A public rehabilitation agency supplies artificial legs to limb-fitting centres and buys the components by tender. It needs an air-damped (pneumatic) prosthetic knee joint for adults amputated above the knee. Many wearers have weak hips and walk on rough ground. The knee must hold straight by itself from heel contact on, and free itself when weight reaches the toes.

In the swing, bending and straightening need separate resistance settings, which a fitter can change with hexagon keys and without dismantling. The shin should come forward willingly, yet not push the foot out when the wearer sits. There is no charging. The knee meets rain, dust and sweat, but not bathing.

Above, it carries the standard male pyramid. Below, it takes a 30 mm shin tube.

The maker is a small orthopaedic component firm with machining, plastics, sheet-metal and assembly shops. Its suppliers offer casting, forging, moulding, heat treatment, coating, springs and standard parts.

| Item | Target or limit |
|---|---|
| Wearer, with what is carried | 125 kg |
| Proof load, heel (ISO 10328, scaled) | 3,200 N down the pyramid |
| Proof load, forefoot | 2,830 N, at knee height 72 mm ahead of the tube axis and 35 mm to the side, running 6° forward on its way down |
| Endurance | 3 million steps of 1,400 N on the forefoot line |
| Bend | at least 135° |
| Swing resistance | adjustable from 0.5 N m or less to 4 N m or more |
| Size when straight | 235 mm high, 66 mm wide, 100 mm deep at most |
| Mass | 1,150 g at most |
| Volume | 800 a year |
| Tender price | €1,200 at most |

# The design

Places are given as (x, z) in mm: x forward from the tube axis, z up from the clamp's lower face.

## What the loads ask

The heel load comes straight down and must press the knee into its lock. The forefoot load passes far ahead of any pivot that fits in 100 mm of depth, so the linkage multiplies it. That load sizes the frame.

## Decisions

**1. Lock by linkage, not by brake.** With one axis and the heel load 20 mm behind it, the proof load bends the knee with 3,200 × 0.020 = 64 N m. A brake drum of 20 mm radius at a friction of 0.3 needs 10.7 kN of clamping, and still drags when the toes are loaded. A four-bar linkage whose links meet high up needs the hip to steady it, and many of these wearers have weak hips.

I use four bars with nearly parallel links that lean back: 10° in front, 14.5° behind. Their lines meet at about (62, −185). The heel load, at x = 18, passes 44 mm behind that point and presses the linkage on a bumper. The forefoot line passes 50 mm ahead of it and rocks the links forward, out of the lock.

**2. Long links outside, a short link inside.** Two side links of 150 mm run from the body at B (24, 29) to the head at A (−2, 177). One rear link of 42 mm joins D (−18.5, 124) to C (−29, 164.5). With clamp and pyramid this makes 210 mm of height and leaves the middle free.

**3. The cylinder stands between the side links.** With its valves it is 47.5 mm deep. Behind the clamp ring it would reach 68 mm back; with the head 44.5 mm ahead, that makes 112.5 mm, over the limit. Its foot turns on the side links, so its length depends only on the head's turn about A. The stroke is 42 mm.

**4. Forefoot forces.** The load passes 102 mm from C, and the side links' line 28.8 mm, so the side links carry 3.5 times the load, and about 3.6 times as they rock forward. The rear link is pulled with about 2.6 times the load. At proof that is 10.2 kN and 7.4 kN. The 35 mm offset adds 2,830 × 35 / 51.7 = 1.9 kN to one side link, which then takes 7.0 kN.

**5. Aluminium 7075-T6 for the frame.** The side link's waist is about 20 mm wide and 7.5 mm thick. It sees 45 MPa of compression, 140 MPa from its bow and 83 MPa from the shaft pushing off centre: 268 MPa in all, against a yield of 503. At 6.5 mm, twice the forefoot proof load would take it to 650 MPa, beyond the alloy's strength of 570. Common casting alloys yield below 268 MPa. Titanium is stronger, but aluminium carries the load within the mass limit, and the price does not allow dearer bar and slower milling.

**6. Needle bearings at the frame pivots.** A plain bush with a friction of 0.1 would resist a 1,400 N step with 5,040 × 0.1 × 0.006 = 3 N m at each main pivot, just when the lock should free itself. A and B have 12 mm hardened shafts in full-complement cups. One cup takes about 8 kN at proof, against a catalogue static rating of about 13.4 kN. The body's front boss has as little as 1.7 mm of wall around a 16 mm cup, so a larger one fits only if the cylinder moves up.

**7. Room for the piston rod.** The rod's axis passes 3 mm from D, so D has two stub pins instead of a through shaft. They screw into the rear link on a cone. The rod's line also passes 3 mm from C, so the rod eye is cranked behind that pin.

**8. Air for the swing.** The cylinder's force acts about 33 mm from A when straight. For 4 N m it needs 123 N, or 2 bar on a 28 mm bore. The cylinder and its seals are laid out for 6 bar. Each of two ribs holds a passage with a check valve and a needle. One lets air rise during bending, the other lets it fall during straightening, so the settings are separate. The same valve cartridge serves both, turned over in one.

**9. A spring that lets go.** A spring of 29 to 57 N under the piston brings the shin forward. After 95° of the head's turn about A, the cylinder passes over centre and the spring no longer straightens the knee. On a right-angled seat it still does so, with about 57 N × 3.3 mm = 0.2 N m about A. The rod eye's pivot must move on the head, so that the centre is passed before 90° of bend; its place has to be worked out with the stroke and the room at pin C.

**10. Stops.** A polyurethane bumper, 12 mm across, ends extension. Its M6 screw sets the depth of the lock. At 150° of bend, blocks inside the side links lap the body's wall by 3.4 mm, after two small bumpers have met it.

## Making 800 a year

- **Body, head, side links, rear link, rod eye:** milled from 7075. Forging dies for so many shapes would weigh on 800 knees a year. The rear link is shot peened and thinly anodised, because it is pulled at every step.
- **Cylinder:** milled from 6061, honed oversize, hard anodised and lapped to 28 mm. Its passages are straight drillings closed by pressed balls.
- **Pivot shafts:** cut from ground, hardened shafting.
- **Rear, stub and eye pins:** 16MnCr5, turned, case hardened and ground.
- **Pyramid:** stainless 420, turned and milled.
- **Piston, cap, rod, needles, cartridges, bushes, cylinder pins, lock screw and its bumper:** turned. The two flexion bumpers are cut from rod.
- **Washers and spring base:** laser cut from strip. Springs are coiled.
- **Bought:** nine needle bearings, seals, guide ring, balls, screws, nut and spring pin.

There are no cables or hoses.

## Assembly and service

1. Press the front bearings into the body and fit the clamp screw.
2. Fit balls, cartridges, needles and bushes to the cylinder. Drop in spring base and spring, then the piston with rod, cap and eye, and close the cap.
3. Fit bearings, pyramid, lock screw and bumper to the head. Slide in the rear link with its washers, press pin C and drive its cross pin.
4. Swing the rod eye up behind pin C and screw in its pin.
5. Lay this group into the body, screw in the stub pins and press their bearings over them.
6. Add shafts, washers and cylinder pins, then the side links. Tighten the pivot screws and the set screws.

The needles take a 2.5 mm key with the knee assembled. Four pivot screws and two set screws free the side links. Unscrewing a stub pin lifts its bearing, and an M4 thread takes a puller.

## Check against the brief

| Target | Verdict |
|---|---|
| Lock at heel, release at toe | Follows from the pivots; to be tested in walking |
| 125 kg, both proof loads | To be tested; side link at 268 of 503 MPa |
| 3 million steps | Not shown: the main shafts slope too far in their cups; to be tested once they are thicker |
| Bend 135° | Met: 150° |
| Resistance 0.5 to 4 N m | Air estimated at 0.2 to 4.6, to be tested; low end missed in bending, where the spring adds 29 N × 33 mm = 1.0 N m when straight; it must be weaker, yet still bring the shin forward |
| Separate settings by key, no charging | Met: two needles, no supply |
| Shin comes forward, foot stays in when seated | Shin to be tested; foot missed: about 0.2 N m still straightens the knee at 90° |
| Male pyramid, 30 mm tube | Met: 15° flanks on a dome of 25 mm radius; 30 mm bore, 28 mm deep |
| 235 × 66 × 100 mm | Met: 210 × 59.2 × 88 |
| 1,150 g | Met by estimate: about 1,020 g when the parts are added up; thicker shafts and wall and the covers at C and D must stay within the other 130 g |
| Rain, dust, sweat | To be tested once C and D have covers |
| €1,200 | Not costed, which must be done before the tender; served by aluminium, no dies, bought bearings and one cartridge for both valves |

Weak spots that stay open until changed or tested:

- The main shafts slope an estimated 6 to 7 minutes in their cups at each step, where catalogues allow 4. This is the price of the slim boss. The shafts must be thicker, in larger cups; their size has to be worked out, and boss and cylinder must make room.
- Twice the forefoot proof load takes the side link's waist to 2 × 268 = 536 MPa. That is above the yield and only 6% under the alloy's 570. How far the bowed link then gives has to be worked out, and the test at twice the load must confirm it.
- An offset heel step puts an estimated 200 MPa into the rear link's bridge, close to its long-life strength of about 250. The stress has to be worked out in detail, and the endurance test must include this step.
- A heavy wearer sitting back hard on the bent knee may reach 246 N m. The foot of the body's wall starts to yield locally at about 140. It must be thickened until it bears the 246; how far has to be worked out with the cylinder's room.
- The bearings at C and D are open to water and rely on their grease. They need covers, for which room must be found.

## Next

The model that follows has none of these changes yet.

1. Strengthen wall and shafts, cover the bearings at C and D, weaken the spring and shift the eye's pivot. See on the bench that the spring lets go before 90°.
2. Only then test the knee at twice the forefoot proof load, at 246 N m and over the 3 million steps, since the eye's pivot sits in the head close to the loaded pin C. No knee is released before it holds.

design.py (build123d, millimetres) builds the pieces and their assembly, and ends with product, the parts list, where each made piece names the folder of its shop programs. Its other words: bodies: what moves as one, the first standing still; joins: how the copies of a body hold; joints: a tree, each at 0 in the pose drawn; holds_by: the pair that keeps a setting, or hand, or load; stops: copies that meet at the end of a range; loops: pins that close a linkage; springs: their two ends; order: each copy with the way it comes from, and how far; show: about six seconds of the product at work; stands: false if it is held, hung or bolted down; mounted: what a wall, door or bench holds; comes_out: pulls right out; part_of: the larger machine; carries: the load of its use; yearly: how many are made in a year; spec: the ratings, loads, sizes and flows of such a product; drives: what moves each axis. Part 1 of 2:

FILE: design.py
"""Four-bar prosthetic knee with a geometric stance lock and an air cylinder for the swing.

x points forward, y to the wearer's left, z up. The knee is drawn straight.
"""

from math import acos, atan2, cos, degrees, hypot, radians, sin, sqrt, tan

from build123d import *


def polar(length, angle, start=(0, 0)):
    """The point that lies so far from start, at this angle from the first axis."""
    return start[0] + length * cos(radians(angle)), start[1] + length * sin(radians(angle))


def bearing_of(start, end):
    return degrees(atan2(end[1] - start[1], end[0] - start[0]))


def span(start, end):
    return hypot(end[0] - start[0], end[1] - start[1])


def seen_from(origin, lean, point):
    """A point in the frame of a piece that stands at origin and leans back by this angle."""
    return polar(span(origin, point), bearing_of(origin, point) - lean)


def meet(point_1, angle_1, point_2, angle_2):
    """Where two lines cross, each given by a point and a direction."""
    run = span(point_1, point_2) * sin(radians(angle_2 - bearing_of(point_1, point_2))) / sin(radians(angle_2 - angle_1))
    return polar(run, angle_1, point_1)


def corner_angle(side_1, side_2, opposite):
    return degrees(acos((side_1**2 + side_2**2 - opposite**2) / (2 * side_1 * side_2)))


# ---- Linkage: the pivots as (x, z)
# Straight, the links' lines cross ahead of the lower shin: heel load presses the head on its bumper, and toe load rocks the links free.
A = (-2, 177)  # head on side links
B = (24, 29)  # side links on body
C = (-29, 164.5)  # head on rear link
D = (-18.5, 124)  # rear link on body
E = (18.5, 43.5)  # cylinder on side links
F = (-36.5, 175)  # rod eye on head; the piston travels 42 until F passes between A and E
LINK_LEAN, LINK_LENGTH = bearing_of(B, A) - 90, span(A, B)
REAR_LEAN, REAR_LENGTH = bearing_of(D, C) - 90, span(C, D)
CYLINDER_LEAN, CYLINDER_LENGTH = bearing_of(E, F) - 90, span(E, F)
BEND = 136.3  # turn of the head about A when the knee is bent 150 degrees
BENT_C = polar(span(A, C), bearing_of(A, C) + BEND, A)
BENT_D = polar(span(B, D), bearing_of(B, BENT_C) + corner_angle(span(B, BENT_C), span(B, D), REAR_LENGTH), B)
SWING_BACK = bearing_of(B, D) - bearing_of(B, BENT_D)  # of the side links at full bend

# ---- Fits and widths; a width is measured from the middle plane
PRESS = 0.03  # of ground pins, bearing cups and the small valve parts
BUSH_PRESS = 0.05
SLIP = 0.02
RUN = 0.04
END_PLAY = 0.1
LEAD_IN = 0.5
BREAK = 0.3
CHIP_ROOM = 0.8  # under a broached socket
DRILL_POINT = 0.5 / tan(radians(59))  # height of a drill's point for each mm of its diameter
WASHER, WASHER_SUNK = 0.5, 0.3  # recesses keep the rear washers in place while the link goes into its forks
FRAME = 21.5  # body and head
EAR_INSIDE = 11.3
LINK_INSIDE = FRAME + WASHER + END_PLAY
REAR_OUTSIDE = EAR_INSIDE - END_PLAY - WASHER + WASHER_SUNK

# ---- Drawn cup needle bearings: shaft, outside, width
# Toe load puts 3.6 times the wearer's weight through A and B and 2.6 times through C and D, so the frame's cups are full of rollers, with no cage.
MAIN_BEARING = (12, 16, 10)  # the largest cup that the body's front boss takes
REAR_BEARING = (9, 13, 10)
STUB_BEARING = (10, 14, 10)
EYE_BEARING = (4, 8, 8)
MAIN_SEAT, REAR_SEAT, STUB_SEAT, EYE_SEAT = (size[1] - PRESS for size in (MAIN_BEARING, REAR_BEARING, STUB_BEARING, EYE_BEARING))  # R6, as drawn cups need in light metal
SHAFT_D, REAR_PIN_D, STUB_D, EYE_PIN_D = (size[0] for size in (MAIN_BEARING, REAR_BEARING, STUB_BEARING, EYE_BEARING))
MAIN_WASHER, REAR_WASHER, WASHER_RECESS = (12.2, 19.5), (13.8, 17.6), (13.6, 17.8)  # bore, outside

# ---- Body
TUBE_D, TUBE_MOUTH, TUBE_DEPTH, DRAIN_D, DRAIN_TOP = 30, 1, 28, 25, 42  # standard 30 mm shin tube, H8
RING_R, RING_TOP, RING_EDGE = 20.5, 13.5, 1.2
NECK_R, NECK_TOP, NECK_CORNER, NECK_BLEND = 18.5, 28, -5, 0.7
NECK_END, NECK_WEB = 11, 17.8  # under the side links
NECK_FRONT = (NECK_END - 2, 21, 2)
LUG_END, LUG_R, LUG_WIDTH = -25.3, 6.5, 14.5
LUG_SLOPE = 45  # the lugs' round runs out straight, clear of the neck
CLAMP_SCREW, CLAMP_SEAT, CLAMP_COUNTERBORE = (LUG_END + LUG_R, LUG_R), 11, 11
SLIT, SLIT_SAW, SLIT_END = 2, 40, (-31, 19)
BOSS_R = 11
BOSS_BOTTOM, KEEL_R = 16.5, 6  # a keel under the boss backs the bearings where toe load bears
BOSS_FLAT, BOSS_FLAT_ANGLE, CREST_R = 9.7, 107, 3  # the boss is cut down to this radius under the cylinder's foot
CREST_OUT = BOSS_R - CREST_R + 0.05
CREST = polar(CREST_OUT, BOSS_FLAT_ANGLE - degrees(acos((BOSS_FLAT - CREST_R) / CREST_OUT)), B)
EAR, EAR_R, EAR_EDGE = (-20, 122.7), 14.5, 1.5
WALL_LEAN, NOTCH_R, EDGE_FADE = 9, 5.5, 5
WALL_TOP = polar(EAR_R, WALL_LEAN, EAR)
NOTCH_LEVEL = meet(polar(NOTCH_R, WALL_LEAN, WALL_TOP), 90 + WALL_LEAN, B, WALL_LEAN)
NOTCH = polar(sqrt((BOSS_FLAT + NOTCH_R + 0.05) ** 2 - span(B, NOTCH_LEVEL) ** 2), 90 + WALL_LEAN, NOTCH_LEVEL)
SPINE_FOOT = (-19.2, NECK_TOP)
SCOOP_LOW, SCOOP_HIGH, SCOOP_DEPTH = (-19.2, 24.5, 14), (-87.4, 72, 70), 13.5  # the bevels on both sides of the spine
TROUGH, TROUGH_LEAN, TROUGH_R, TROUGH_LENGTH, TROUGH_CORNER = (1.6, 35.4), 10.5, 18, 81, 5
BACK_WALL = 74  # its length along the trough

# ---- Side link: x across, z from B to A
LINK_THICK, LAND, LINK_EDGE, RIM_EDGE = 7.5, 1.5, 1.5, 1
LINK_FOOT_R, LINK_TOP_R, LINK_FRONT = 10.5, 10, 20.6
LINK_TOE, LINK_TOE_R = 17, 8
LINK_BOW, LINK_BOW_R = 112, 80
LINK_WAIST, LINK_WAIST_R = (-52.7, 115), 53
LINK_HIP, LINK_HIP_R = 64, 70
LINK_E = seen_from(B, LINK_LEAN, E)
LAND_TOP, LAND_RIM, LAND_FOOT = 112, 3, 9.5
LAND_COVE, LAND_SHOULDER, LAND_HEEL = (LINK_FRONT - LAND_RIM - 4, 54, -4), 67, 17.5
STOP, STOP_FOOT, STOP_FRONT, STOP_R = 4, 25, 1.5, 3  # the flexion stop, a block that covers the whole of the body's wall
PAD_D, PAD_LENGTH, PAD_POCKET, PAD_AT, PAD_PROUD = 7, 3, 3.4, 50, 0.8  # the bumper in its edge cushions the last 3 degrees
GROOVE_W, GROOVE_DEPTH, GROOVE_LENGTH, GROOVE_ANGLE = 6, 0.5, 30.5, 52.5
GROOVE_START, GROOVE_PITCH, GROOVES = (-4, 25.3), 18.5, 4
LINK_POCKET, LINK_POCKET_DEPTH = ((11.5, 26, 6), (12.5, 43, 5)), 6  # it lightens the land
SHAFT_SOCKET = 4
PIVOT_SCREW, PIVOT_SCREW_LENGTH, PIVOT_HEAD, PIVOT_SINK, PIVOT_CLEAR = 6, 10, 12, 12.4, 6.6
SET_SCREW_D, SET_SCREW_Y, SET_SCREW_LENGTH = 5, -3, 20
SHAFT_LENGTH, SHAFT_TAPPED, SHAFT_DRILLED = 2 * (LINK_INSIDE + SHAFT_SOCKET), 8, 9.5  # solid between its short threads, where it bends most
SHANK_D, SHAFT_SHANK = 6.2, 1  # room for the plain shank of an M6 screw

# ---- Rear link: origin on C, z from D to C
# It is pulled with 3.6 kN at each step, so it is shot peened and has no hard coat.
REAR_R, REAR_INSIDE, REAR_HUB, REAR_HUB_TOP = 9.5, 7.5, 4.2, -29.5  # hubs
TIE_FRONT, TIE_R = -5.2, 4  # behind the rod, a tie joins the hubs and keeps the stub pins in line
REAR_HEEL, REAR_COVE = (-1.5, -REAR_LENGTH - 0.5, 11), (-REAR_R - 6, -31, -6)  # between the ears the outline swells, to deepen the tie
REAR_LOBE, REAR_NOSE, REAR_WAIST = (24.7, -12.5, 1.5), 20, (30.5, -34, 19)
REAR_WINDOWS = [((3.5, -13.5), 11.5), ((0.4, -28.8), 8.5)]
BRIDGE_BACK, ANVIL, BRIDGE_BOTTOM, CHANNEL_R = 11, -11, -14.5, 3.2
BRIDGE_R, ANVIL_R = 2, 1  # the bridge's back and top blend into the walls, which twist it at each step
SADDLE, SADDLE_BACK, SADDLE_FRONT = 4, 2.5, 9  # a second bridge ties the walls together at pin C, so that twist doesn't work it loose
CROSS_PIN_D, CROSS_PIN_LENGTH, CROSS_PIN_AT, SADDLE_HOLE = 2.5, 12, -4, 3  # it keys pin C to the saddle, along its neutral plane
REAR_PIN_LENGTH, REAR_PIN_CHAMFER = 41.6, 0.7

# ---- Stub pin: screwed into a hub of the rear link with 16 N m, it runs in a cup in the body's ear. Origin on the rim of its cone
# The cone's normals meet in the middle of the cup, so the cone takes the load and the thread only its 9 kN of preload; the hub would strip at 25 kN.
# Unscrewed, the collar lifts the cup, and a puller in the tapped hole under the socket draws both out.
STUB_KEY, STUB_CHAMFER, STUB_END = 5, 0.4, FRAME - 0.5
STUB_COLLAR_D, STUB_RIM, STUB_ROOT_R, STUB_SOCKET, PULLER_D = WASHER_RECESS[0], 0.4, 0.4, 4, 4
STUB_THREAD, STUB_PITCH, STUB_RELIEF_D, STUB_RELIEF = 10, 0.75, 9, 0.9
STUB_AT, STUB_CONE = REAR_OUTSIDE - WASHER_SUNK, (STUB_COLLAR_D - STUB_THREAD) / 2
STUB_LENGTH, STUB_TIP = STUB_END - STUB_AT, STUB_AT - REAR_HUB - END_PLAY

# ---- Head: origin on C
HEAD_A, HEAD_F = seen_from(C, 0, A), seen_from(C, 0, F)
HEAD_TOP, HEAD_BACK, HEAD_FRONT, HEAD_SLOPE = 25.5, 19.7, 73.5, 18
HEAD_EAR_R, HEAD_CHIN_R, HEAD_NOSE_R, HEAD_EDGE = 10, 10, 17.5, 1
HEAD_WIDE, EYE_LUG, EYE_LUG_R = 23, 17.5, 4.3
PANEL_GAP_R, PANEL_BELLY, PANEL_EDGE = 12.2, (55.5, 24.8, 17), 0.5
BLEND_AT, BLEND_R = (52, 5, 0), 25.2  # the cone that blends each front corner into the underside, in the rear link's frame
CHEEK_OUTSIDE, CHEEK_INSIDE, CHEEK_BOTTOM, EYE_SLOT_FLOOR = 7.2, EYE_BEARING[2] / 2 + 2 * END_PLAY, 7.5, 7.5  # in the rear link's frame
SLOT_BACK, SLOT_FLOOR, SLOT_SPARE = 12.5, REAR_R + 1, 8.5  # the spare angle is for the bumper's setting and squeeze
SLOT_FRONT = REAR_LEAN + SLOT_SPARE + bearing_of((0, 0), REAR_LOBE) + degrees(acos((REAR_R - REAR_LOBE[2]) / span((0, 0), REAR_LOBE)))
SLOT_CREST = meet(polar(SLOT_BACK, REAR_LEAN), REAR_LEAN + 90, polar(SLOT_FLOOR, SLOT_FRONT), SLOT_FRONT + 90)
EYE_PIN_WAY, EYE_PIN_END = 4.2, 7  # the pin goes in through the right lug, and screws into the left cheek
EYE_PIN_THREAD, EYE_PIN_PITCH, EYE_PIN_RELIEF_D, EYE_PIN_RELIEF, EYE_PIN_KEY = 3, 0.35, 2.5, 0.9, 2
PYRAMID_X = 47
SPIGOT_D, SPIGOT_LENGTH, RECESS_DEPTH = 18, 6, 6.5
BOLT_D, BOLT_POCKET = 10, 22
BOLT_LENGTH, BOLT_CLEAR, BOLT_SEAT = 16, 10.5, 14
HEAD_SCREW, HEAD_SCREW_LENGTH = (49, 22), 12
LOCK_X, LOCK_POCKET, LOCK_POCKET_TOP = 17.2, 15.5, -2.5  # lock screw in the rear link's frame
LOCK_D, LOCK_FOOT, LOCK_SHANK, LOCK_KEY, JAM_LENGTH = 6, 2.5, 14, 3, 8
CUP_D, CUP_DEPTH = 14.4, 2  # the screw's foot is a cup, whose lip holds the bumper by its bead
BUMPER_D, BUMPER_THICK, BEAD_D, BEAD, VENT_D = 12, 4, 12.8, 1.3, 2

# ---- Pyramid: the standard male adapter of modular prostheses, flanks at 15 degrees on a dome of radius 25
DOME_R, DOME_BASE_R, DOME_RIM = 25, 20.2, 0.4
DOME_CENTRE = DOME_RIM - sqrt(DOME_R**2 - DOME_BASE_R**2)
PYRAMID_TOP, PYRAMID_FLATS, PYRAMID_D, PYRAMID_EDGE, FLANK, ROOT_R = 19.8, 17, 20, 1.2, 15, 3
PYRAMID_SHOULDER, WAIST_D, WAIST_R = 17, 16.8, 2.1
WAIST = WAIST_D / 2, DOME_CENTRE + sqrt(DOME_R**2 - (WAIST_D / 2) ** 2)
DOME_TOP = DOME_CENTRE + sqrt(DOME_R**2 - (PYRAMID_D / 2) ** 2)
FLANK_ROOT = meet(polar(ROOT_R, -FLANK, (PYRAMID_FLATS / 2, PYRAMID_TOP)), 90 - FLANK, (0, DOME_TOP + ROOT_R + 0.1), 0)
PYRAMID_THREAD, PYRAMID_DRILLED = 13, 15.5

# ---- Cylinder: origin on E, z along the rod
# Each rib joins the chambers: low port, passage, check valve, needle and high port. Pressed balls close the drillings.
BARREL_R, BARREL_TOP, BARREL_FRONT = 17.5, 70.5, 22.3
RIB_FRONT, RIB_BACK, RIB_INSIDE, RIB_TOP, RIB_BOTTOM, RIB_R = 30, 21, 8.5, 76, 1, 2
FOOT_R, ROCKER = 5.5, 20
SLIM, SLIM_TOP = 1.5, 46  # the back wall is thinner below the cap
HEEL_AT, HEEL_ANGLE, HEEL_SLOPE = 4.5, 225, 30  # bevels that clear the trough's corners at full bend
FLUTE_X, FLUTE_Y, FLUTE_D, FLUTE_FROM, FLUTE_TO = 15.5, 16, 12, 16, 50  # between barrel and rib
CORE_X, CORE_Y, CORE_D, CORE_TOP = 18, 3.8, 6, 48  # holes from below that lighten the front wall
BORE, FLOOR, SPRING_POCKET, SPRING_FLOOR = 28, 4.5, 23, -0.7  # the bore is honed oversize, hard anodised and lapped to size
BORE_LEAD, SEAL_LEAD = 0.85, (0.3, 0.5)  # 30 degree lead-ins for the seals
CAP_THREAD, CAP_PITCH, CAP_SEAL_BORE, CAP_SEAL_DEPTH, THREAD_BOTTOM, BORE_MOUTH = 30, 1, 31, 2.8, 61.5, 59.8  # tapped 2.5 turns past the cap
VALVE_X, VALVE_Y, VALVE_SHOULDER = 25.3, 13, 41
NEEDLE_BORE, NEEDLE_BORE_DEPTH, NEEDLE_THREAD, NEEDLE_PITCH, NEEDLE_TAPPED = 6, 6.5, 5, 0.5, 14
STEM_BORE, NEEDLE_DRILLED, PASSAGE_D, PASSAGE_TOP = 4, 16, 5.1, 30
LOW_PORT, LOW_PORT_D, LOW_PORT_END = 6.3, 3.2, 5
HIGH_PORT, HIGH_PORT_D, HIGH_PORT_TURN, HIGH_PORT_LENGTH = 60.6, 2.5, 33, 20  # drilled through the rib's outer corner
HIGH_BALL, HIGH_BALL_HOLE, HIGH_BALL_SEAT = 3, 2.97, 2.7  # the ball stops on the port's shoulder, clear of the needle
HIGH_BALL_SUNK = HIGH_BALL_SEAT + (HIGH_BALL_HOLE - HIGH_PORT_D) * DRILL_POINT - sqrt(HIGH_BALL**2 - HIGH_PORT_D**2) / 2
FRONT_BALL, FRONT_BALL_HOLE, FRONT_BALL_SUNK = 4, 3.94, 1.4  # a ball 1.5 % over its hole beds itself in airtight
FOOT_BALL, FOOT_BALL_HOLE, FOOT_BALL_SUNK, FOOT_BALL_SEAT = 5.556, 5.47, 1.4, 3  # 7/32 inch
BUSH_BORE, BUSH_D, BUSH_LENGTH, BUSH_SEAT, BUSH_FLANGE_D, BUSH_FLANGE = 5, 7, 4.6, 5.2, 8.6, 1
PIN_D, PIN_LENGTH, PIN_COLLAR_D, PIN_JOURNAL, PIN_PLAY = 6, 7.5, 8.6, 5.5, 0.1  # collar and journal
PIN_COLLAR = LINK_INSIDE - LAND - BARREL_R - BUSH_FLANGE - PIN_PLAY

# ---- Cap, piston, rod and eye
# The piston's dome rises into the cap, which gives the spring the length to last.
CAP_FLANGE_D, CAP_FLANGE, CAP_TOP, CAP_BOSS_D, CAP_DEPTH, CAP_RECESS_D, CAP_RECESS = 33, 2, 5, 16, 6.5, 25.8, 3
CAP_GROOVE_D, CAP_GROOVE, SPANNER_HOLES, SPANNER_D, SPANNER_DEPTH = 28.6, 2.15, 21, 3, 3
ROD_D, ROD_PLAY, ROD_CLEAR, ROD_BUSH_D, ROD_BUSH_LENGTH, ROD_KEY = 8, 0.06, 8.3, 12, 4.5, 3
ROD_SEAL, ROD_SEAL_AT, ROD_SEAL_ROOM, ROD_SEAL_MOUTH = (ROD_D, 11.5, 2.5), 1.6, 2.65, 9.5  # it snaps in from above
PISTON_D, PISTON_LENGTH, CROWN, PISTON_TOP, PISTON_DOME_D, PISTON_DOME = 27.8, 17, 1.7, 65.8, 25, 5.5
GUIDE_D, GUIDE_AT, GUIDE_W = 25, 7.5, 2.5
SEAL_CORD, SEAL_GROOVE_D, SEAL_AT, SEAL_W = 1.78, 25, 11.2, 2.15  # an X-ring squeezed 16 %, in silicone grease
ROD_FOOT_D, ROD_FOOT, ROD_TIP_D, ROD_TIP_PITCH, ROD_TIP, ROD_RELIEF, ROD_RELIEF_D = 6, 9, 5, 0.5, 6.5, 1.3, 4.3
EYE_R, EYE_DROP, EYE_FOOT_R, EYE_CRANK, EYE_GAP_R, EYE_TAPPED = 5.5, 24.3, 4.5, (0, -11.5, 9.5), 5.4, 9.3
EYE_WIDTH = EYE_BEARING[2] - 2 * BREAK  # the steel cup stands proud of the eye, and alone meets the head's cheeks
EYE_C = seen_from(F, CYLINDER_LEAN, C)
ROD_LENGTH = CYLINDER_LENGTH - EYE_DROP - PISTON_TOP
SPRING_WIRE, SPRING_D, SPRING_COILS, SPRING_FREE = 1.5, 21.8, 9, 106  # 29 to 57 N; shot peened, and slim enough to swell in its pockets
SPRING_BASE = (14, 22.5)  # fixed, since shaft B would bar a key's way to an adjuster
SPRING_FITTED = PISTON_TOP - CROWN - SPRING_FLOOR - WASHER

# ---- Valves: from wide open to shut, the air resists a walking swing with 0.2 to 4.6 N m
SLEEVE_D, SLEEVE_LENGTH, SLEEVE_BORE, SLEEVE_NOSE_D, SLEEVE_NOSE = 5, 15, 3.5, 4.7, 0.7
ORIFICE, THROAT, THROAT_LENGTH, BALL_SEAT = 1.5, 2.2, 1, 3.5
RETAINER_LAND, RETAINER_NECK_D, RETAINER_NECK, POST_D, POST, WINDOW_D = 3, 2.6, 2.6, 1.6, 2.6, 1.2
WINDOW_AT, RETAINER_DRILLED = 4.1, 5  # the air passes outside the spring and through this cross hole
CHECK_BALL, CHECK_WIRE, CHECK_D, CHECK_COILS, CHECK_FREE = 3, 0.15, 2.5, 12, 4.4  # it opens at 0.04 bar
CHECK_AT = BALL_SEAT + sqrt((CHECK_BALL / 2) ** 2 - (THROAT / 2) ** 2)
CHECK_SPRING_AT = CHECK_AT + sqrt((CHECK_BALL / 2) ** 2 - (CHECK_D / 2 - CHECK_WIRE) ** 2)
CHECK_SPRING_END = SLEEVE_LENGTH - RETAINER_LAND - RETAINER_NECK
CHECK_FITTED, CHECK_LIFT = CHECK_SPRING_END - CHECK_SPRING_AT, CHECK_SPRING_END - POST - CHECK_AT - CHECK_BALL / 2
NEEDLE_TOP, NEEDLE_HEAD_D, NEEDLE_KEY, NEEDLE_SOCKET = 78.3, 5.8, 2.5, 2.3
NEEDLE_GROOVE_D, NEEDLE_GROOVE_AT, NEEDLE_GROOVE, NEEDLE_THREAD_END = 4.4, 4.8, 1.3, 14.5
NEEDLE_STEM_D, NEEDLE_TIP_D, NEEDLE_TAPER, NEEDLE_SHUT = 3, 0.6, 5, 1  # shut: two turns in from as drawn
NEEDLE_LENGTH = NEEDLE_TOP - NEEDLE_SHUT - VALVE_SHOULDER + NEEDLE_TAPER * (ORIFICE - NEEDLE_TIP_D) / (NEEDLE_STEM_D - NEEDLE_TIP_D)
NEEDLE_HEAD = NEEDLE_TOP - NEEDLE_SHUT - RIB_TOP + NEEDLE_BORE_DEPTH  # it seats as the taper does, and spares the cartridge the key's force
NEEDLE_RELIEF, NEEDLE_RELIEF_D = 1.3, 4.3
LOCK_RUN_OUT, ROD_RUN_OUT = 2, 1.6  # between thread and shoulder

UP = (Align.CENTER, Align.CENTER, Align.MIN)
DOWN = (Align.CENTER, Align.CENTER, Align.MAX)
SIDES = (-1, 1)


def belt(*wheels):
    """The outline of a belt laid anticlockwise round wheels (x, y, radius). A negative radius is a hollow, none a sharp corner."""
    wheels = [(*wheel, 0)[:3] for wheel in wheels]
    normals = [bearing_of(a, b) - degrees(acos((a[2] - b[2]) / span(a, b))) for a, b in zip(wheels, wheels[1:] + wheels[:1])]
    with BuildSketch() as outline:
        with BuildLine():
            for k, wheel in enumerate(wheels):
                radius, after = wheel[2], wheels[(k + 1) % len(wheels)]
                wrap = (normals[k] - normals[k - 1]) % 360 - 360 * (radius < 0)
                if radius:
                    ThreePointArc(*(polar(radius, normals[k - 1] + wrap * part, wheel) for part in (0, 0.5, 1)))
                Line(polar(radius, normals[k], wheel), polar(after[2], normals[k], after))
        make_face()
    return outline.face()


def side_plane(y):
    """The plane at y on which side outlines (x, z) are drawn. Its normal points to the wearer's right."""
    return Plane.XZ.offset(-y)


def across(point, y, side):
    """A place on the pivot through point, y from the middle on that side, its z pointing outward."""
    return Location((point[0], side * y, point[1]), (-90 * side, 0, 0))


def leaning(point, lean, y=0):
    return Location((point[0], y, point[1]), (0, -lean, 0))


def half_section(*points):
    """The half section (radius, z) of a round piece, to be revolved about z."""
    with BuildSketch(Plane.XZ) as section:
        with BuildLine():
            Polyline(*points, close=True)
        make_face()
    return section.sketch


def drilled(d, depth):
    """A drilled hole that runs down from the origin and ends in the drill's point."""
    with BuildPart() as hole:
        revolve(half_section((0, 0), (d / 2, 0), (d / 2, -depth), (0, -depth - d * DRILL_POINT)), Axis.Z)
    return hole.part


def mouth(d, size=LEAD_IN):
    """The lead-in chamfer of a hole that runs down from the origin."""
    with BuildPart() as cone:
        Cone(d / 2 - size, d / 2 + size, 2 * size, align=DOWN)
    return cone.part


def key_socket(key, depth, chip_room=0.0):
    """A hexagon socket that runs down from the origin; a broached one has a drilled pilot."""
    with BuildPart() as socket:
        with BuildSketch():
            RegularPolygon(key / 2, 6, major_radius=False)
        extrude(amount=-depth)
        if chip_room:
            add(drilled(key - 0.1, depth + chip_room))
            add(mouth(key, key / 8))
    return socket.part


# ---- Frame


def body_outline():
    """The body from the side, above the clamp."""
    keel = B[0], BOSS_BOTTOM + KEEL_R, KEEL_R
    return belt((*B, BOSS_R), (*CREST, CREST_R), (*B, BOSS_FLAT), (*NOTCH, -NOTCH_R), (*EAR, EAR_R), SPINE_FOOT, (SPINE_FOOT[0], BOSS_BOTTOM), keel)


def ear_rounding():
    """The line of the ears' rounded edge. It fades out down the walls, whose square edges are the flexion stop."""
    fade = polar(-30, 90 + WALL_LEAN + EDGE_FADE, polar(EAR_R, WALL_LEAN + EDGE_FADE, EAR))
    return belt((50, 0), (50, fade[1]), fade, (*EAR, EAR_R), SPINE_FOOT, (-30, 0))


def scoop_outline(inward=0.0):
    return belt(*((x, z, r - inward) for x, z, r in (SCOOP_LOW, SCOOP_HIGH)))


def neck_window():
    """Where, seen from the side, the body is turned down to its neck."""
    return belt((-40, RING_TOP), (40, RING_TOP), (40, BOSS_BOTTOM), (NECK_END, BOSS_BOTTOM), NECK_FRONT, (NECK_CORNER, NECK_TOP), (-40, NECK_TOP))


def ring_outline(inward=0.0):
    """The clamp from below: a ring drawn out to the lugs."""
    return belt((0, 0, RING_R - inward), *((LUG_END + 2, side * (3 - LUG_WIDTH), 3 - inward) for side in SIDES))


def lug_outline():
    return belt((*CLAMP_SCREW, LUG_R), (30, 0), (30, 30), polar(20, LUG_SLOPE, polar(LUG_R, 90 + LUG_SLOPE, CLAMP_SCREW)))


def ear_slot():
    """The gap between the ears as (y, z), in the trough's frame."""
    with BuildSketch() as slot:
        with Locations((0, BACK_WALL)):
            RectangleRounded(2 * EAR_INSIDE, 50, TROUGH_CORNER + 0.5, align=(Align.CENTER, Align.MIN))
    return slot.face()


def trough():
    """The room for the cylinder, open to the front, along z from the origin."""
    with BuildPart() as room:
        extrude(belt((0, 0, TROUGH_R), (40, -TROUGH_R), (40, TROUGH_R)), TROUGH_LENGTH)
        fillet(room.edges().filter_by(Plane.XY).filter_by(lambda edge: edge.center().X < 39), TROUGH_CORNER)
        extrude(Plane.YZ * ear_slot(), 40, both=True)
    return room.part


def make_body():
    with BuildPart() as body:
        extrude(side_plane(0) * ear_rounding(), FRAME, both=True)
        fillet(body.edges().filter_by(Plane.XZ), EAR_EDGE)
        extrude(side_plane(0) * body_outline(), FRAME, both=True, mode=Mode.INTERSECT)
        bevel = extrude(side_plane(FRAME) * scoop_outline(), SCOOP_DEPTH, taper=45, mode=Mode.PRIVATE)
        add([bevel, bevel.mirror(Plane.XZ)], mode=Mode.SUBTRACT)
        extrude(side_plane(0) * neck_window(), FRAME, both=True, mode=Mode.SUBTRACT)
        with Locations((0, 0, RING_TOP)):
            Cylinder(NECK_R, NECK_TOP - RING_TOP, align=UP)
            Cylinder(NECK_R + NECK_BLEND, NECK_BLEND, align=UP)
        with Locations((0, 0, RING_TOP + NECK_BLEND)):
            Torus(NECK_R + NECK_BLEND, NECK_BLEND, mode=Mode.SUBTRACT)
        with Locations((0, 0, BOSS_BOTTOM)):
            Box(NECK_END, 2 * NECK_WEB, NECK_TOP - BOSS_BOTTOM, align=(Align.MIN, Align.CENTER, Align.MIN))
        with BuildPart():
            extrude(ring_outline(), RING_TOP)
            fillet(edges().group_by(Axis.Z)[-1], RING_EDGE)
            extrude(side_plane(0) * lug_outline(), FRAME, both=True, mode=Mode.INTERSECT)
        with Locations(leaning(TROUGH, TROUGH_LEAN)):
            add(trough(), mode=Mode.SUBTRACT)
        # tube seat, and the way through to the trough
        Cylinder(TUBE_D / 2, TUBE_DEPTH, align=UP, mode=Mode.SUBTRACT)
        Cylinder(DRAIN_D / 2, DRAIN_TOP, align=UP, mode=Mode.SUBTRACT)
        with Locations(Rot(180, 0, 0)):
            add(mouth(TUBE_D, TUBE_MOUTH), mode=Mode.SUBTRACT)
        # seats of the bearings
        for pivot, d, size in ((B, MAIN_SEAT, BREAK), (D, STUB_SEAT, LEAD_IN)):
            with Locations(across(pivot, 0, 1)):
                Cylinder(d / 2, 2 * FRAME, mode=Mode.SUBTRACT)
            with Locations(*(across(pivot, FRAME, side) for side in SIDES)):
                add(mouth(d, size), mode=Mode.SUBTRACT)
        # clamp screw and slit
        with Locations(across(CLAMP_SCREW, CLAMP_SEAT, -1)):
            Cylinder(CLAMP_COUNTERBORE / 2, FRAME, align=UP, mode=Mode.SUBTRACT)
            Cylinder(PIVOT_CLEAR / 2, CLAMP_SEAT, align=DOWN, mode=Mode.SUBTRACT)
            Cylinder(PIVOT_SCREW / 2, 2 * FRAME, align=DOWN, mode=Mode.SUBTRACT)
        with BuildSketch(Plane.XZ):
            SlotCenterPoint((SLIT_END[0], 0), SLIT_END, SLIT_SAW)
        extrude(amount=SLIT / 2, both=True, mode=Mode.SUBTRACT)
    return body.part


def link_outline():
    return belt(
        (0, 0, LINK_FOOT_R),
        (LINK_FRONT - LINK_TOE_R, LINK_TOE, LINK_TOE_R),
        (LINK_FRONT - LINK_BOW_R, LINK_BOW, LINK_BOW_R),
        (0, LINK_LENGTH, LINK_TOP_R),
        (*LINK_WAIST, -LINK_WAIST_R),
        (LINK_HIP_R - LINK_FOOT_R, LINK_HIP, LINK_HIP_R),
    )


def stop_wheel(z, radius):
    """A round at height z on the back edge of land and stop, which meets the body's wall at full bend."""
    stop, slope = seen_from(B, LINK_LEAN + SWING_BACK, WALL_TOP), 90 + WALL_LEAN - LINK_LEAN - SWING_BACK
    return *meet(polar(radius, slope - 90, stop), slope, (0, z), 0), radius


def land_outline():
    """The raised land inside a side link."""
    top = [(30, LAND_FOOT), (30, LAND_TOP), (LINK_FRONT - LAND_RIM + 1, LAND_TOP - 1, 1)]
    return belt(*top, LAND_COVE, stop_wheel(LAND_SHOULDER, STOP_R), stop_wheel(LAND_HEEL, 4), (0, 0, -BOSS_R - 0.6), (10, LAND_FOOT + 3, 3))


def stop_outline():
    return belt(stop_wheel(STOP_FOOT, STOP_R), (STOP_FRONT, STOP_FOOT, STOP_R), stop_wheel(LAND_SHOULDER, STOP_R))


def pad_centre():
    return stop_wheel(PAD_AT, PAD_D / 2 - PAD_PROUD)[:2]


def groove_ends():
    starts = [(GROOVE_START[0], GROOVE_START[1] + k * GROOVE_PITCH) for k in range(GROOVES)]
    return [(start, polar(GROOVE_LENGTH, GROOVE_ANGLE, start)) for start in starts]


def make_side_link_right():
    with BuildPart() as link:
        extrude(side_plane(LAND) * link_outline(), LINK_THICK + LAND)
        fillet(link.edges().group_by(Axis.Y)[0], LINK_EDGE)
        fillet(link.edges().group_by(Axis.Y)[-1], RIM_EDGE)
        extrude(side_plane(LAND) * (link_outline() - land_outline()), LAND, mode=Mode.SUBTRACT)
        with BuildPart(mode=Mode.SUBTRACT):  # the rim's round goes on above the land
            with Locations((0, 0, LAND_TOP)):
                Box(4 * LINK_FRONT, 2 * LINK_THICK, LINK_LENGTH, align=UP)
            with BuildPart(mode=Mode.SUBTRACT):
                extrude(side_plane(0) * link_outline(), LINK_THICK)
                fillet(edges().group_by(Axis.Y)[-1], RIM_EDGE)
        extrude(side_plane(LAND) * belt(*LINK_POCKET), LINK_POCKET_DEPTH, mode=Mode.SUBTRACT)
        extrude(side_plane(STOP) * stop_outline(), STOP - LAND)
        with Locations(across(pad_centre(), STOP, 1)):
            Cylinder(PAD_D / 2, PAD_POCKET, align=DOWN, mode=Mode.SUBTRACT)
        with BuildSketch(side_plane(-LINK_THICK)):
            for start, end in groove_ends():
                SlotCenterPoint(polar(GROOVE_LENGTH / 2, GROOVE_ANGLE, start), end, GROOVE_W)
        extrude(amount=-GROOVE_DEPTH, mode=Mode.SUBTRACT)
        pivots = [(0, 0), (0, LINK_LENGTH)]
        with Locations(*(across(pivot, LINK_THICK, -1) for pivot in pivots)):
            CounterSinkHole(PIVOT_CLEAR / 2, PIVOT_SINK / 2, LINK_THICK, counter_sink_angle=90)
        with Locations(*(across(pivot, 0, 1) for pivot in pivots)):
            Cylinder((SHAFT_D + SLIP) / 2, SHAFT_SOCKET, align=DOWN, mode=Mode.SUBTRACT)
            add(mouth(SHAFT_D + SLIP, BREAK), mode=Mode.SUBTRACT)
        with Locations(across(LINK_E, LAND, 1)):
            Cylinder(PIN_D / 2, LINK_THICK + LAND, align=DOWN, mode=Mode.SUBTRACT)
        with Locations(across(LINK_E, LAND, 1), across(LINK_E, LINK_THICK, -1)):
            add(mouth(PIN_D, BREAK), mode=Mode.SUBTRACT)
        with Locations(Location((LINK_E[0], SET_SCREW_Y, LINK_E[1]), (0, 90, 0))):
            Cylinder(SET_SCREW_D / 2, 30, align=UP, mode=Mode.SUBTRACT)
    return link.part


def make_side_link_left():
    with BuildPart() as link:
        mirror(make_side_link_right(), about=Plane.XZ)
    return link.part


def rear_outline():
    return belt((0, 0, REAR_R), REAR_COVE, REAR_HEEL, (*REAR_WAIST[:2], -REAR_WAIST[2]), REAR_LOBE)


def rear_plan():
    """The rear link from above: its lobe is drawn to a nose under the extension bumper."""
    return belt((-2 * REAR_R, -REAR_OUTSIDE), (REAR_NOSE, -REAR_OUTSIDE), (REAR_NOSE + REAR_OUTSIDE, 0), (REAR_NOSE, REAR_OUTSIDE), (-2 * REAR_R, REAR_OUTSIDE))


def channel_room(first, last):
    """A round-cornered room between the rear link's walls, from first to last along its second axis."""
    half, near, far = REAR_INSIDE - CHANNEL_R, first + CHANNEL_R, last - CHANNEL_R
    return belt(*((*centre, CHANNEL_R) for centre in ((half, near), (half, far), (-half, far), (-half, near))))


def rear_channel():
    """The channel, seen from behind: above the saddle, between it and the bridge, and from there down to the hubs."""
    return [Plane.YZ * channel_room(*ends) for ends in ((SADDLE, 2 * REAR_R), (ANVIL, -SADDLE), (REAR_HUB_TOP, BRIDGE_BOTTOM))]


def anvil_room():
    """The flat on the bridge, open upward and to the front."""
    return Location((0, 0, ANVIL), (0, 0, -90)) * channel_room(SADDLE_FRONT, 2 * REAR_NOSE)


def rod_way():
    """The slot between the hubs, open to the front, as (x, y)."""
    half = REAR_HUB - TIE_R
    return belt((TIE_FRONT + TIE_R, half, TIE_R), (TIE_FRONT + TIE_R, -half, TIE_R), (2 * REAR_R, -REAR_HUB), (2 * REAR_R, REAR_HUB))


def rear_holes():
    """Centre, diameter, the size of its chamfer, and how far under the side that lies."""
    windows = [(*window, BREAK, 0) for window in REAR_WINDOWS]
    return [*windows, ((0, 0), REAR_PIN_D - PRESS, BREAK, 0), ((0, -REAR_LENGTH), STUB_THREAD, STUB_CONE, WASHER_SUNK)]


def make_rear_link():
    with BuildPart() as link:
        extrude(side_plane(0) * rear_outline(), REAR_OUTSIDE, both=True)
        extrude(rear_plan(), 2 * REAR_LENGTH, both=True, mode=Mode.INTERSECT)
        for room in rear_channel():
            extrude(room, 30, both=True, mode=Mode.SUBTRACT)
        with Locations((SADDLE_BACK, 0, 0)):
            Box(30, 2 * REAR_INSIDE, 2 * (SADDLE + CHANNEL_R), align=(Align.MAX, Align.CENTER, Align.CENTER), mode=Mode.SUBTRACT)
        with BuildPart(mode=Mode.SUBTRACT):
            with Locations((BRIDGE_BACK, 0, BRIDGE_BOTTOM - CHANNEL_R)):
                Box(30, 2 * REAR_INSIDE, ANVIL - BRIDGE_BOTTOM + 2 * CHANNEL_R, align=(Align.MAX, Align.CENTER, Align.MIN))
            fillet(edges().filter_by(Axis.Z).group_by(Axis.X)[-1], BRIDGE_R)
        with BuildPart(mode=Mode.SUBTRACT):
            extrude(anvil_room(), 30)
            fillet(edges().group_by(Axis.Z)[0], ANVIL_R)
        extrude(Plane.XY.offset(REAR_HUB_TOP + CHANNEL_R) * rod_way(), -REAR_LENGTH, mode=Mode.SUBTRACT)
        for centre, d, size, sunk in rear_holes():
            with Locations(across(centre, 0, 1)):
                Cylinder(d / 2, 2 * REAR_OUTSIDE, mode=Mode.SUBTRACT)
            with Locations(*(across(centre, REAR_OUTSIDE - sunk, side) for side in SIDES)):
                add(mouth(d, size), mode=Mode.SUBTRACT)
        with Locations(*(across((0, 0), REAR_OUTSIDE - WASHER_SUNK, side) for side in SIDES)):
            add(ring(*WASHER_RECESS, WASHER_SUNK), mode=Mode.SUBTRACT)
        with Locations(*(across((0, -REAR_LENGTH), STUB_AT, side) for side in SIDES)):
            Cylinder(WASHER_RECESS[1] / 2, WASHER_SUNK, align=UP, mode=Mode.SUBTRACT)
        with Locations(Rot(0, 90, 0)):
            Cylinder(SADDLE_HOLE / 2, SADDLE_FRONT, align=UP, mode=Mode.SUBTRACT)
    return link.part


def head_outline(lug=True):
    """The head from the side, with or without the lugs over pivot F."""
    chin = meet((HEAD_FRONT - HEAD_CHIN_R, 0), 90, polar(HEAD_EAR_R - HEAD_CHIN_R, HEAD_SLOPE - 90), HEAD_SLOPE)
    lugs = [(*HEAD_F, EYE_LUG_R)] if lug else []
    return belt((0, 0, HEAD_EAR_R), (*chin, HEAD_CHIN_R), (HEAD_FRONT, HEAD_TOP), (HEAD_BACK, HEAD_TOP), *lugs)


def head_rounding():
    """The line of the ears' rounded edge, which fades out under the side links."""
    back = bearing_of((0, 0), (HEAD_BACK, HEAD_TOP)) + degrees(acos(HEAD_EAR_R / hypot(HEAD_BACK, HEAD_TOP)))
    fade = polar(25, HEAD_SLOPE, polar(HEAD_EAR_R, HEAD_SLOPE - 90))
    return belt((0, 0, HEAD_EAR_R), (*polar(20, HEAD_SLOPE - 90, fade), -20), (90, -10), (90, 60), polar(60, back - 90, polar(HEAD_EAR_R, back)))


def panel_outline():
    """The head's wider front, which stays clear of the side links."""
    tip = (*polar(PANEL_GAP_R + 0.65, 86, HEAD_A), 0.6)
    return belt(tip, (*HEAD_A, -PANEL_GAP_R), PANEL_BELLY, (90, PANEL_BELLY[1] - PANEL_BELLY[2]), (90, 40), (tip[0], 40))


def head_plan():
    centre = HEAD_FRONT - HEAD_NOSE_R, HEAD_WIDE - HEAD_NOSE_R
    return belt((centre[0], -centre[1], HEAD_NOSE_R), (*centre, HEAD_NOSE_R), (-20, HEAD_WIDE), (-20, -HEAD_WIDE))


def corner_blend(side):
    """What the blend takes from under a front corner: all outside a quarter of a 45 degree cone."""
    deep = HEAD_EAR_R
    with BuildPart() as quarter:
        revolve(half_section((BLEND_R, 0), (BLEND_R - deep, -deep), (BLEND_R, -deep)), Axis.Z, 90)
    return leaning((0, 0), REAR_LEAN) * Location((BLEND_AT[0], side * BLEND_AT[1], BLEND_AT[2]), (0, 0, 45 * (side - 1))) * quarter.part


def slot_outline():
    """What the rear link's walls sweep out of the head."""
    return belt(SLOT_CREST, polar(30, REAR_LEAN + 90, SLOT_CREST), (-30, 30), (-30, -30), polar(40, SLOT_FRONT - 90, SLOT_CREST))


def make_head():
    with BuildPart() as head:
        extrude(side_plane(0) * head_rounding(), FRAME, both=True)
        fillet(head.edges().filter_by(Plane.XZ), HEAD_EDGE)
        with BuildPart():
            extrude(side_plane(0) * panel_outline(), HEAD_WIDE, both=True)
            chamfer(edges().filter_by(Plane.XZ), PANEL_EDGE)
        extrude(side_plane(0) * head_outline(), EYE_LUG, both=True)
        extrude(side_plane(0) * head_outline(), HEAD_WIDE, both=True, mode=Mode.INTERSECT)
        with BuildPart(mode=Mode.INTERSECT):
            extrude(Plane.XY.offset(HEAD_TOP) * head_plan(), -50)
            fillet(edges().group_by(Axis.Z)[-1], HEAD_EDGE)
        for side in SIDES:
            add(corner_blend(side), mode=Mode.SUBTRACT)
            extrude(side_plane(side * CHEEK_OUTSIDE) * slot_outline(), side * (CHEEK_OUTSIDE - EAR_INSIDE), mode=Mode.SUBTRACT)
        with Locations(leaning((0, 0), REAR_LEAN) * Pos(EYE_SLOT_FLOOR, 0, 0)):
            Box(40, 2 * CHEEK_INSIDE, 80, align=(Align.MAX, Align.CENTER, Align.CENTER), mode=Mode.SUBTRACT)
        with Locations(leaning((0, 0), REAR_LEAN) * Pos(SLOT_BACK, 0, CHEEK_BOTTOM)):
            Box(40, 2 * EAR_INSIDE, 40, align=(Align.MAX, Align.CENTER, Align.MAX), mode=Mode.SUBTRACT)
        # pivots
        for pivot, d in ((HEAD_A, MAIN_SEAT), ((0, 0), REAR_SEAT), (HEAD_F, EYE_PIN_THREAD)):
            with Locations(across(pivot, 0, 1)):
                Cylinder(d / 2, 2 * FRAME, mode=Mode.SUBTRACT)
        with Locations(across(HEAD_F, 0, -1)):
            Cylinder((EYE_PIN_D + SLIP) / 2, CHEEK_OUTSIDE, align=UP, mode=Mode.SUBTRACT)
        for side in SIDES:
            with Locations(across(HEAD_F, CHEEK_OUTSIDE, side)):
                Cylinder(EYE_PIN_WAY / 2, FRAME, align=UP, mode=Mode.SUBTRACT)
            for pivot, d in ((HEAD_A, MAIN_SEAT), ((0, 0), REAR_SEAT)):
                with Locations(across(pivot, FRAME, side)):
                    add(mouth(d, BREAK), mode=Mode.SUBTRACT)
        # pyramid seat, bolt and set screw
        with Locations((PYRAMID_X, 0, HEAD_TOP)):
            CounterBoreHole(BOLT_CLEAR / 2, (SPIGOT_D + RUN) / 2, RECESS_DEPTH)
            add(mouth(SPIGOT_D + RUN), mode=Mode.SUBTRACT)
        with Locations((PYRAMID_X, 0, BOLT_SEAT)):
            Cylinder(BOLT_POCKET / 2, 30, align=DOWN, mode=Mode.SUBTRACT)
        with Locations(across(HEAD_SCREW, HEAD_WIDE, -1)):
            Cylinder(SET_SCREW_D / 2, HEAD_WIDE - 5, align=DOWN, mode=Mode.SUBTRACT)
            add(mouth(SET_SCREW_D, BREAK), mode=Mode.SUBTRACT)
        # lock screw
        with Locations(leaning((0, 0), REAR_LEAN) * Pos(LOCK_X, 0, LOCK_POCKET_TOP)):
            Cylinder(LOCK_POCKET / 2, 20, align=DOWN, mode=Mode.SUBTRACT)
            Cylinder(SHANK_D / 2, LOCK_RUN_OUT, align=UP, mode=Mode.SUBTRACT)
            Cylinder(LOCK_D / 2, 30, align=UP, mode=Mode.SUBTRACT)
    return head.part


def flank_outline():
    """What is milled from one side of the pyramid, as (x, z)."""
    return belt((*FLANK_ROOT, ROOT_R), (25, FLANK_ROOT[1] - ROOT_R), (25, 30), polar(5, 90 - FLANK, (PYRAMID_FLATS / 2, PYRAMID_TOP)))


def pyramid_section():
    """The turned blank as (radius, z)."""
    spigot, top = SPIGOT_D / 2, PYRAMID_D / 2
    with BuildSketch() as section:
        with BuildLine():
            Polyline(WAIST, (top, PYRAMID_SHOULDER), (top, PYRAMID_TOP - PYRAMID_EDGE), (top - PYRAMID_EDGE, PYRAMID_TOP), (0, PYRAMID_TOP), (0, -SPIGOT_LENGTH))
            Polyline((0, -SPIGOT_LENGTH), (spigot - LEAD_IN, -SPIGOT_LENGTH), (spigot, LEAD_IN - SPIGOT_LENGTH), (spigot, 0), (DOME_BASE_R, 0), (DOME_BASE_R, DOME_RIM))
            RadiusArc((DOME_BASE_R, DOME_RIM), WAIST, -DOME_R)
        make_face()
        fillet(section.vertices().sort_by_distance((*WAIST, 0))[0], WAIST_R)
    return section.face()


def make_pyramid():
    with BuildPart() as pyramid:
        revolve(side_plane(0) * pyramid_section(), Axis.Z)
        flank = extrude(side_plane(0) * flank_outline(), PYRAMID_D, both=True, mode=Mode.PRIVATE)
        with PolarLocations(0, 4):
            add(flank, mode=Mode.SUBTRACT)
        with Locations(Location((0, 0, -SPIGOT_LENGTH), (180, 0, 0))):
            Cylinder(BOLT_D / 2, PYRAMID_THREAD, align=DOWN, mode=Mode.SUBTRACT)
            add([drilled(BOLT_D - 1.5, PYRAMID_DRILLED), mouth(BOLT_D, BREAK)], mode=Mode.SUBTRACT)
    return pyramid.part


# ---- Shafts, pins, washers and stops


def make_pivot_shaft():
    with BuildPart() as shaft:
        Cylinder(SHAFT_D / 2, SHAFT_LENGTH)
        chamfer(shaft.edges().filter_by(GeomType.CIRCLE), BREAK)
        with Locations(Pos(0, 0, SHAFT_LENGTH / 2), Location((0, 0, -SHAFT_LENGTH / 2), (180, 0, 0))):
            add(drilled(PIVOT_SCREW - 1, SHAFT_DRILLED), mode=Mode.SUBTRACT)
            Cylinder(PIVOT_SCREW / 2, SHAFT_TAPPED, align=DOWN, mode=Mode.SUBTRACT)
            Cylinder(SHANK_D / 2, SHAFT_SHANK, align=DOWN, mode=Mode.SUBTRACT)
            add(mouth(SHANK_D, BREAK), mode=Mode.SUBTRACT)
    return shaft.part

def make_rear_pin():
    with BuildPart() as pin:
        Cylinder(REAR_PIN_D / 2, REAR_PIN_LENGTH)
        chamfer(pin.edges().filter_by(GeomType.CIRCLE), REAR_PIN_CHAMFER)
        Cylinder(CROSS_PIN_D / 2, REAR_PIN_D, rotation=(0, 90, 0), mode=Mode.SUBTRACT)
    return pin.part


def make_stub_pin():
    """Origin on the rim of the cone."""
    with BuildPart() as pin:
        Cylinder(STUB_COLLAR_D / 2, STUB_RIM, align=UP)
        Cylinder(STUB_D / 2, STUB_LENGTH, align=UP)
        fillet(pin.edges().filter_by(GeomType.CIRCLE).group_by(Axis.Z)[1].sort_by(SortBy.RADIUS)[0], STUB_ROOT_R)
        chamfer(pin.edges().sort_by(Axis.Z)[-1], STUB_CHAMFER)
        Cone(STUB_THREAD / 2, STUB_COLLAR_D / 2, STUB_CONE, align=DOWN)
        Cylinder(STUB_THREAD / 2, STUB_TIP, align=DOWN)
        chamfer(pin.edges().sort_by(Axis.Z)[0], LEAD_IN)
        with Locations((0, 0, -STUB_CONE - STUB_RELIEF)):
            add(ring(STUB_RELIEF_D, STUB_COLLAR_D, STUB_RELIEF), mode=Mode.SUBTRACT)
        with Locations((0, 0, STUB_LENGTH)):
            add(key_socket(STUB_KEY, STUB_SOCKET, CHIP_ROOM), mode=Mode.SUBTRACT)
            Cylinder(PULLER_D / 2, STUB_LENGTH + STUB_TIP, align=DOWN, mode=Mode.SUBTRACT)
    return pin.part


def make_eye_pin():
    """Origin in the middle of the rod eye; the threaded tip points along z."""
    with BuildPart() as pin:
        with Locations((0, 0, EYE_PIN_END)):
            Cylinder(EYE_PIN_THREAD / 2, EYE_PIN_END - CHEEK_INSIDE - EYE_PIN_RELIEF, align=DOWN)
            Cylinder(EYE_PIN_RELIEF_D / 2, EYE_PIN_END, align=DOWN)
        with Locations((0, 0, CHEEK_INSIDE)):
            Cylinder(EYE_PIN_D / 2, CHEEK_INSIDE + EYE_PIN_END, align=DOWN)
        ends = pin.edges().filter_by(GeomType.CIRCLE).sort_by(Axis.Z)
        chamfer([ends[0], ends[-1]], BREAK)
        with Locations(Location((0, 0, -EYE_PIN_END), (180, 0, 0))):
            add(key_socket(EYE_PIN_KEY, EYE_PIN_KEY, CHIP_ROOM), mode=Mode.SUBTRACT)
    return pin.part


def make_cylinder_pin():
    """Origin on the collar's outer face."""
    with BuildPart() as pin:
        Cylinder((PIN_D - SLIP) / 2, PIN_LENGTH, align=UP)
        Cylinder(PIN_COLLAR_D / 2, PIN_COLLAR, align=DOWN)
        Cylinder((BUSH_BORE - PIN_PLAY) / 2, PIN_COLLAR + PIN_JOURNAL, align=DOWN)
        ends = pin.edges().filter_by(GeomType.CIRCLE).sort_by(Axis.Z)
        chamfer([ends[0], ends[-1]], 0.4)
    return pin.part


def ring(bore, outside, length):
    with BuildPart() as part:
        with BuildSketch():
            Circle(outside / 2)
            Circle(bore / 2, mode=Mode.SUBTRACT)
        extrude(amount=length)
    return part.part


def make_main_washer():
    return ring(*MAIN_WASHER, WASHER)


def make_rear_washer():
    return ring(*REAR_WASHER, WASHER)


def make_lock_screw():
    """Origin on the floor of the cup that holds the extension bumper."""
    with BuildPart() as screw:
        Cylinder(CUP_D / 2, LOCK_FOOT, align=UP)
        Cylinder(LOCK_D / 2, LOCK_FOOT + LOCK_SHANK, align=UP)
        chamfer(screw.edges().sort_by(Axis.Z)[-1], 0.6)
        with Locations((0, 0, -CUP_DEPTH)):
            add(ring(BUMPER_D, CUP_D, CUP_DEPTH))
            add(mouth(BUMPER_D, BREAK), rotation=(180, 0, 0), mode=Mode.SUBTRACT)
        Cylinder(BEAD_D / 2, BEAD, align=DOWN, mode=Mode.SUBTRACT)
        with Locations((0, 0, LOCK_FOOT + LOCK_SHANK)):
            add(key_socket(LOCK_KEY, LOCK_KEY, CHIP_ROOM), mode=Mode.SUBTRACT)
    return screw.part


def make_extension_bumper():
    """Origin on the face that meets the anvil. The vent lets the air out of the cup, and takes a hook to prise it out."""
    with BuildPart() as bumper:
        Cylinder(BUMPER_D / 2, BUMPER_THICK, align=UP)
        with Locations((0, 0, BUMPER_THICK)):
            Cylinder(BEAD_D / 2, BEAD, align=DOWN)
        chamfer(bumper.edges().sort_by(Axis.Z)[-1], LEAD_IN)
        Cylinder(VENT_D / 2, BUMPER_THICK, align=UP, mode=Mode.SUBTRACT)
    return bumper.part


def make_flexion_bumper():
    with BuildPart() as bumper:
        Cylinder(PAD_D / 2, PAD_LENGTH, align=UP)
    return bumper.part


# ---- Air cylinder


def barrel_outline(slim=0.0):
    corner = RIB_FRONT - RIB_R, BARREL_R - RIB_R
    return belt((slim, 0, BARREL_R), (corner[0], -corner[1], RIB_R), (*corner, RIB_R))


def rib_outline(side):
    """The top of a rib, where it stands above the barrel."""
    with BuildSketch() as rib:
        with Locations(((RIB_FRONT + RIB_BACK) / 2, side * (RIB_INSIDE + BARREL_R) / 2)):
            RectangleRounded(RIB_FRONT - RIB_BACK, BARREL_R - RIB_INSIDE, RIB_R)
    return rib.face()


def valley_outline():
    """The hollow between the ribs."""
    floor, crest, inner, outer = BARREL_FRONT + RIB_R, RIB_FRONT - RIB_R, RIB_INSIDE - RIB_R, RIB_INSIDE + RIB_R
    return belt((floor, inner, RIB_R), (floor, -inner, RIB_R), (crest, -outer, -RIB_R), (RIB_FRONT, -VALVE_Y), (40, 0), (RIB_FRONT, VALVE_Y), (crest, outer, -RIB_R))


def rocker_outline():
    """The cylinder from the side: its foot rocks over the boss of the body."""
    toe, heel = (meet(polar(FOOT_R, side * ROCKER - 90), side * ROCKER, (0, RIB_BOTTOM + up), 0) for side, up in ((1, 0), (-1, 3)))
    return belt((0, 0, FOOT_R), toe, (40, RIB_BOTTOM), (40, RIB_TOP), (heel[0], RIB_TOP), heel)


def heel(side):
    """The plane of a bevel on the cylinder's heel; its normal points out of the cylinder."""
    (x, z), (out, down) = polar(HEEL_AT, HEEL_ANGLE), polar(1, HEEL_ANGLE)
    return Plane((x, side * BARREL_R, z), z_dir=(out, side * tan(radians(HEEL_SLOPE)), down))


def high_port(side):
    """Where the port enters the rib's outer corner; its z points back along the drill."""
    x, y = polar(RIB_R, HIGH_PORT_TURN, (RIB_FRONT - RIB_R, BARREL_R - RIB_R))
    return Location((x, side * y, HIGH_PORT), (0, 0, side * HIGH_PORT_TURN)) * Rot(0, 90, 0)


def flute():
    """A round-bottomed hollow in the cylinder's side, open toward +z."""
    with BuildPart() as hollow:
        with BuildSketch() as slot:
            SlotCenterToCenter(FLUTE_TO - FLUTE_FROM, FLUTE_D, rotation=90)
        extrude(amount=FLUTE_D)
        revolve(split(slot.sketch, Plane.YZ, mode=Mode.PRIVATE), Axis.Y, 180)
    return hollow.part


def make_cylinder():
    with BuildPart() as cylinder:
        extrude(Plane.XY.offset(BARREL_TOP) * barrel_outline(), SLIM_TOP - BARREL_TOP)
        extrude(Plane.XY.offset(SLIM_TOP) * barrel_outline(SLIM), -SLIM_TOP - FOOT_R)
        extrude(Plane.XY.offset(BARREL_TOP) * valley_outline(), -BARREL_TOP - FOOT_R, mode=Mode.SUBTRACT)
        for side in SIDES:
            extrude(Plane.XY.offset(BARREL_TOP) * rib_outline(side), RIB_TOP - BARREL_TOP)
        extrude(side_plane(0) * rocker_outline(), FRAME, both=True, mode=Mode.INTERSECT)
        bore, minor, thread, seal = BORE / 2, (CAP_THREAD - CAP_PITCH) / 2, CAP_THREAD / 2, CAP_SEAL_BORE / 2
        seat = BARREL_TOP - CAP_SEAL_DEPTH
        steps = [(0, SPRING_FLOOR), (SPRING_POCKET / 2, SPRING_FLOOR), (SPRING_POCKET / 2, FLOOR), (bore, FLOOR), (bore, BORE_MOUTH - BORE_LEAD), (minor, BORE_MOUTH)]
        steps += [(minor, THREAD_BOTTOM), (thread, THREAD_BOTTOM), (thread, seat), (seal, seat), (seal, BARREL_TOP - SEAL_LEAD[1]), (seal + SEAL_LEAD[0], BARREL_TOP), (0, BARREL_TOP)]
        revolve(half_section(*steps), Axis.Z, mode=Mode.SUBTRACT)
        for side in SIDES:
            split(bisect_by=heel(side), keep=Keep.BOTTOM)
            with Locations(across((0, 0), BARREL_R, side)):
                Cylinder(BUSH_D / 2, BUSH_SEAT, align=DOWN, mode=Mode.SUBTRACT)
                add(mouth(BUSH_D, BREAK), mode=Mode.SUBTRACT)
            with Locations(across((FLUTE_X, (FLUTE_FROM + FLUTE_TO) / 2), FLUTE_Y, side)):
                add(flute(), mode=Mode.SUBTRACT)
            with Locations(Location((CORE_X, side * CORE_Y, -FOOT_R), (180, 0, 0))):
                add(drilled(CORE_D, CORE_TOP + FOOT_R), mode=Mode.SUBTRACT)
            with Locations((VALVE_X, side * VALVE_Y, RIB_TOP)):  # needle
                for d, depth in ((NEEDLE_BORE, NEEDLE_BORE_DEPTH), (NEEDLE_THREAD, NEEDLE_TAPPED), (STEM_BORE, RIB_TOP - VALVE_SHOULDER)):
                    Cylinder(d / 2, depth, align=DOWN, mode=Mode.SUBTRACT)
                add([drilled(NEEDLE_THREAD - NEEDLE_PITCH, NEEDLE_DRILLED), mouth(NEEDLE_BORE, BREAK)], mode=Mode.SUBTRACT)
            with Locations((VALVE_X, side * VALVE_Y, RIB_BOTTOM)):  # plug, passage and cartridge
                for d, top in ((FOOT_BALL_HOLE, RIB_BOTTOM + FOOT_BALL_SEAT), (PASSAGE_D, PASSAGE_TOP), (SLEEVE_D, VALVE_SHOULDER)):
                    Cylinder(d / 2, top - RIB_BOTTOM, align=UP, mode=Mode.SUBTRACT)
                add(mouth(FOOT_BALL_HOLE, BREAK), rotation=(180, 0, 0), mode=Mode.SUBTRACT)
            with Locations(Location((RIB_FRONT, side * VALVE_Y, LOW_PORT), (0, 90, 0))):
                Cylinder(FRONT_BALL_HOLE / 2, RIB_FRONT - VALVE_X, align=DOWN, mode=Mode.SUBTRACT)
                add([drilled(LOW_PORT_D, RIB_FRONT - LOW_PORT_END), mouth(FRONT_BALL_HOLE, BREAK)], mode=Mode.SUBTRACT)
            with Locations(high_port(side)):
                add([drilled(HIGH_PORT_D, HIGH_PORT_LENGTH), drilled(HIGH_BALL_HOLE, HIGH_BALL_SEAT), mouth(HIGH_BALL_HOLE, BREAK)], mode=Mode.SUBTRACT)
    return cylinder.part
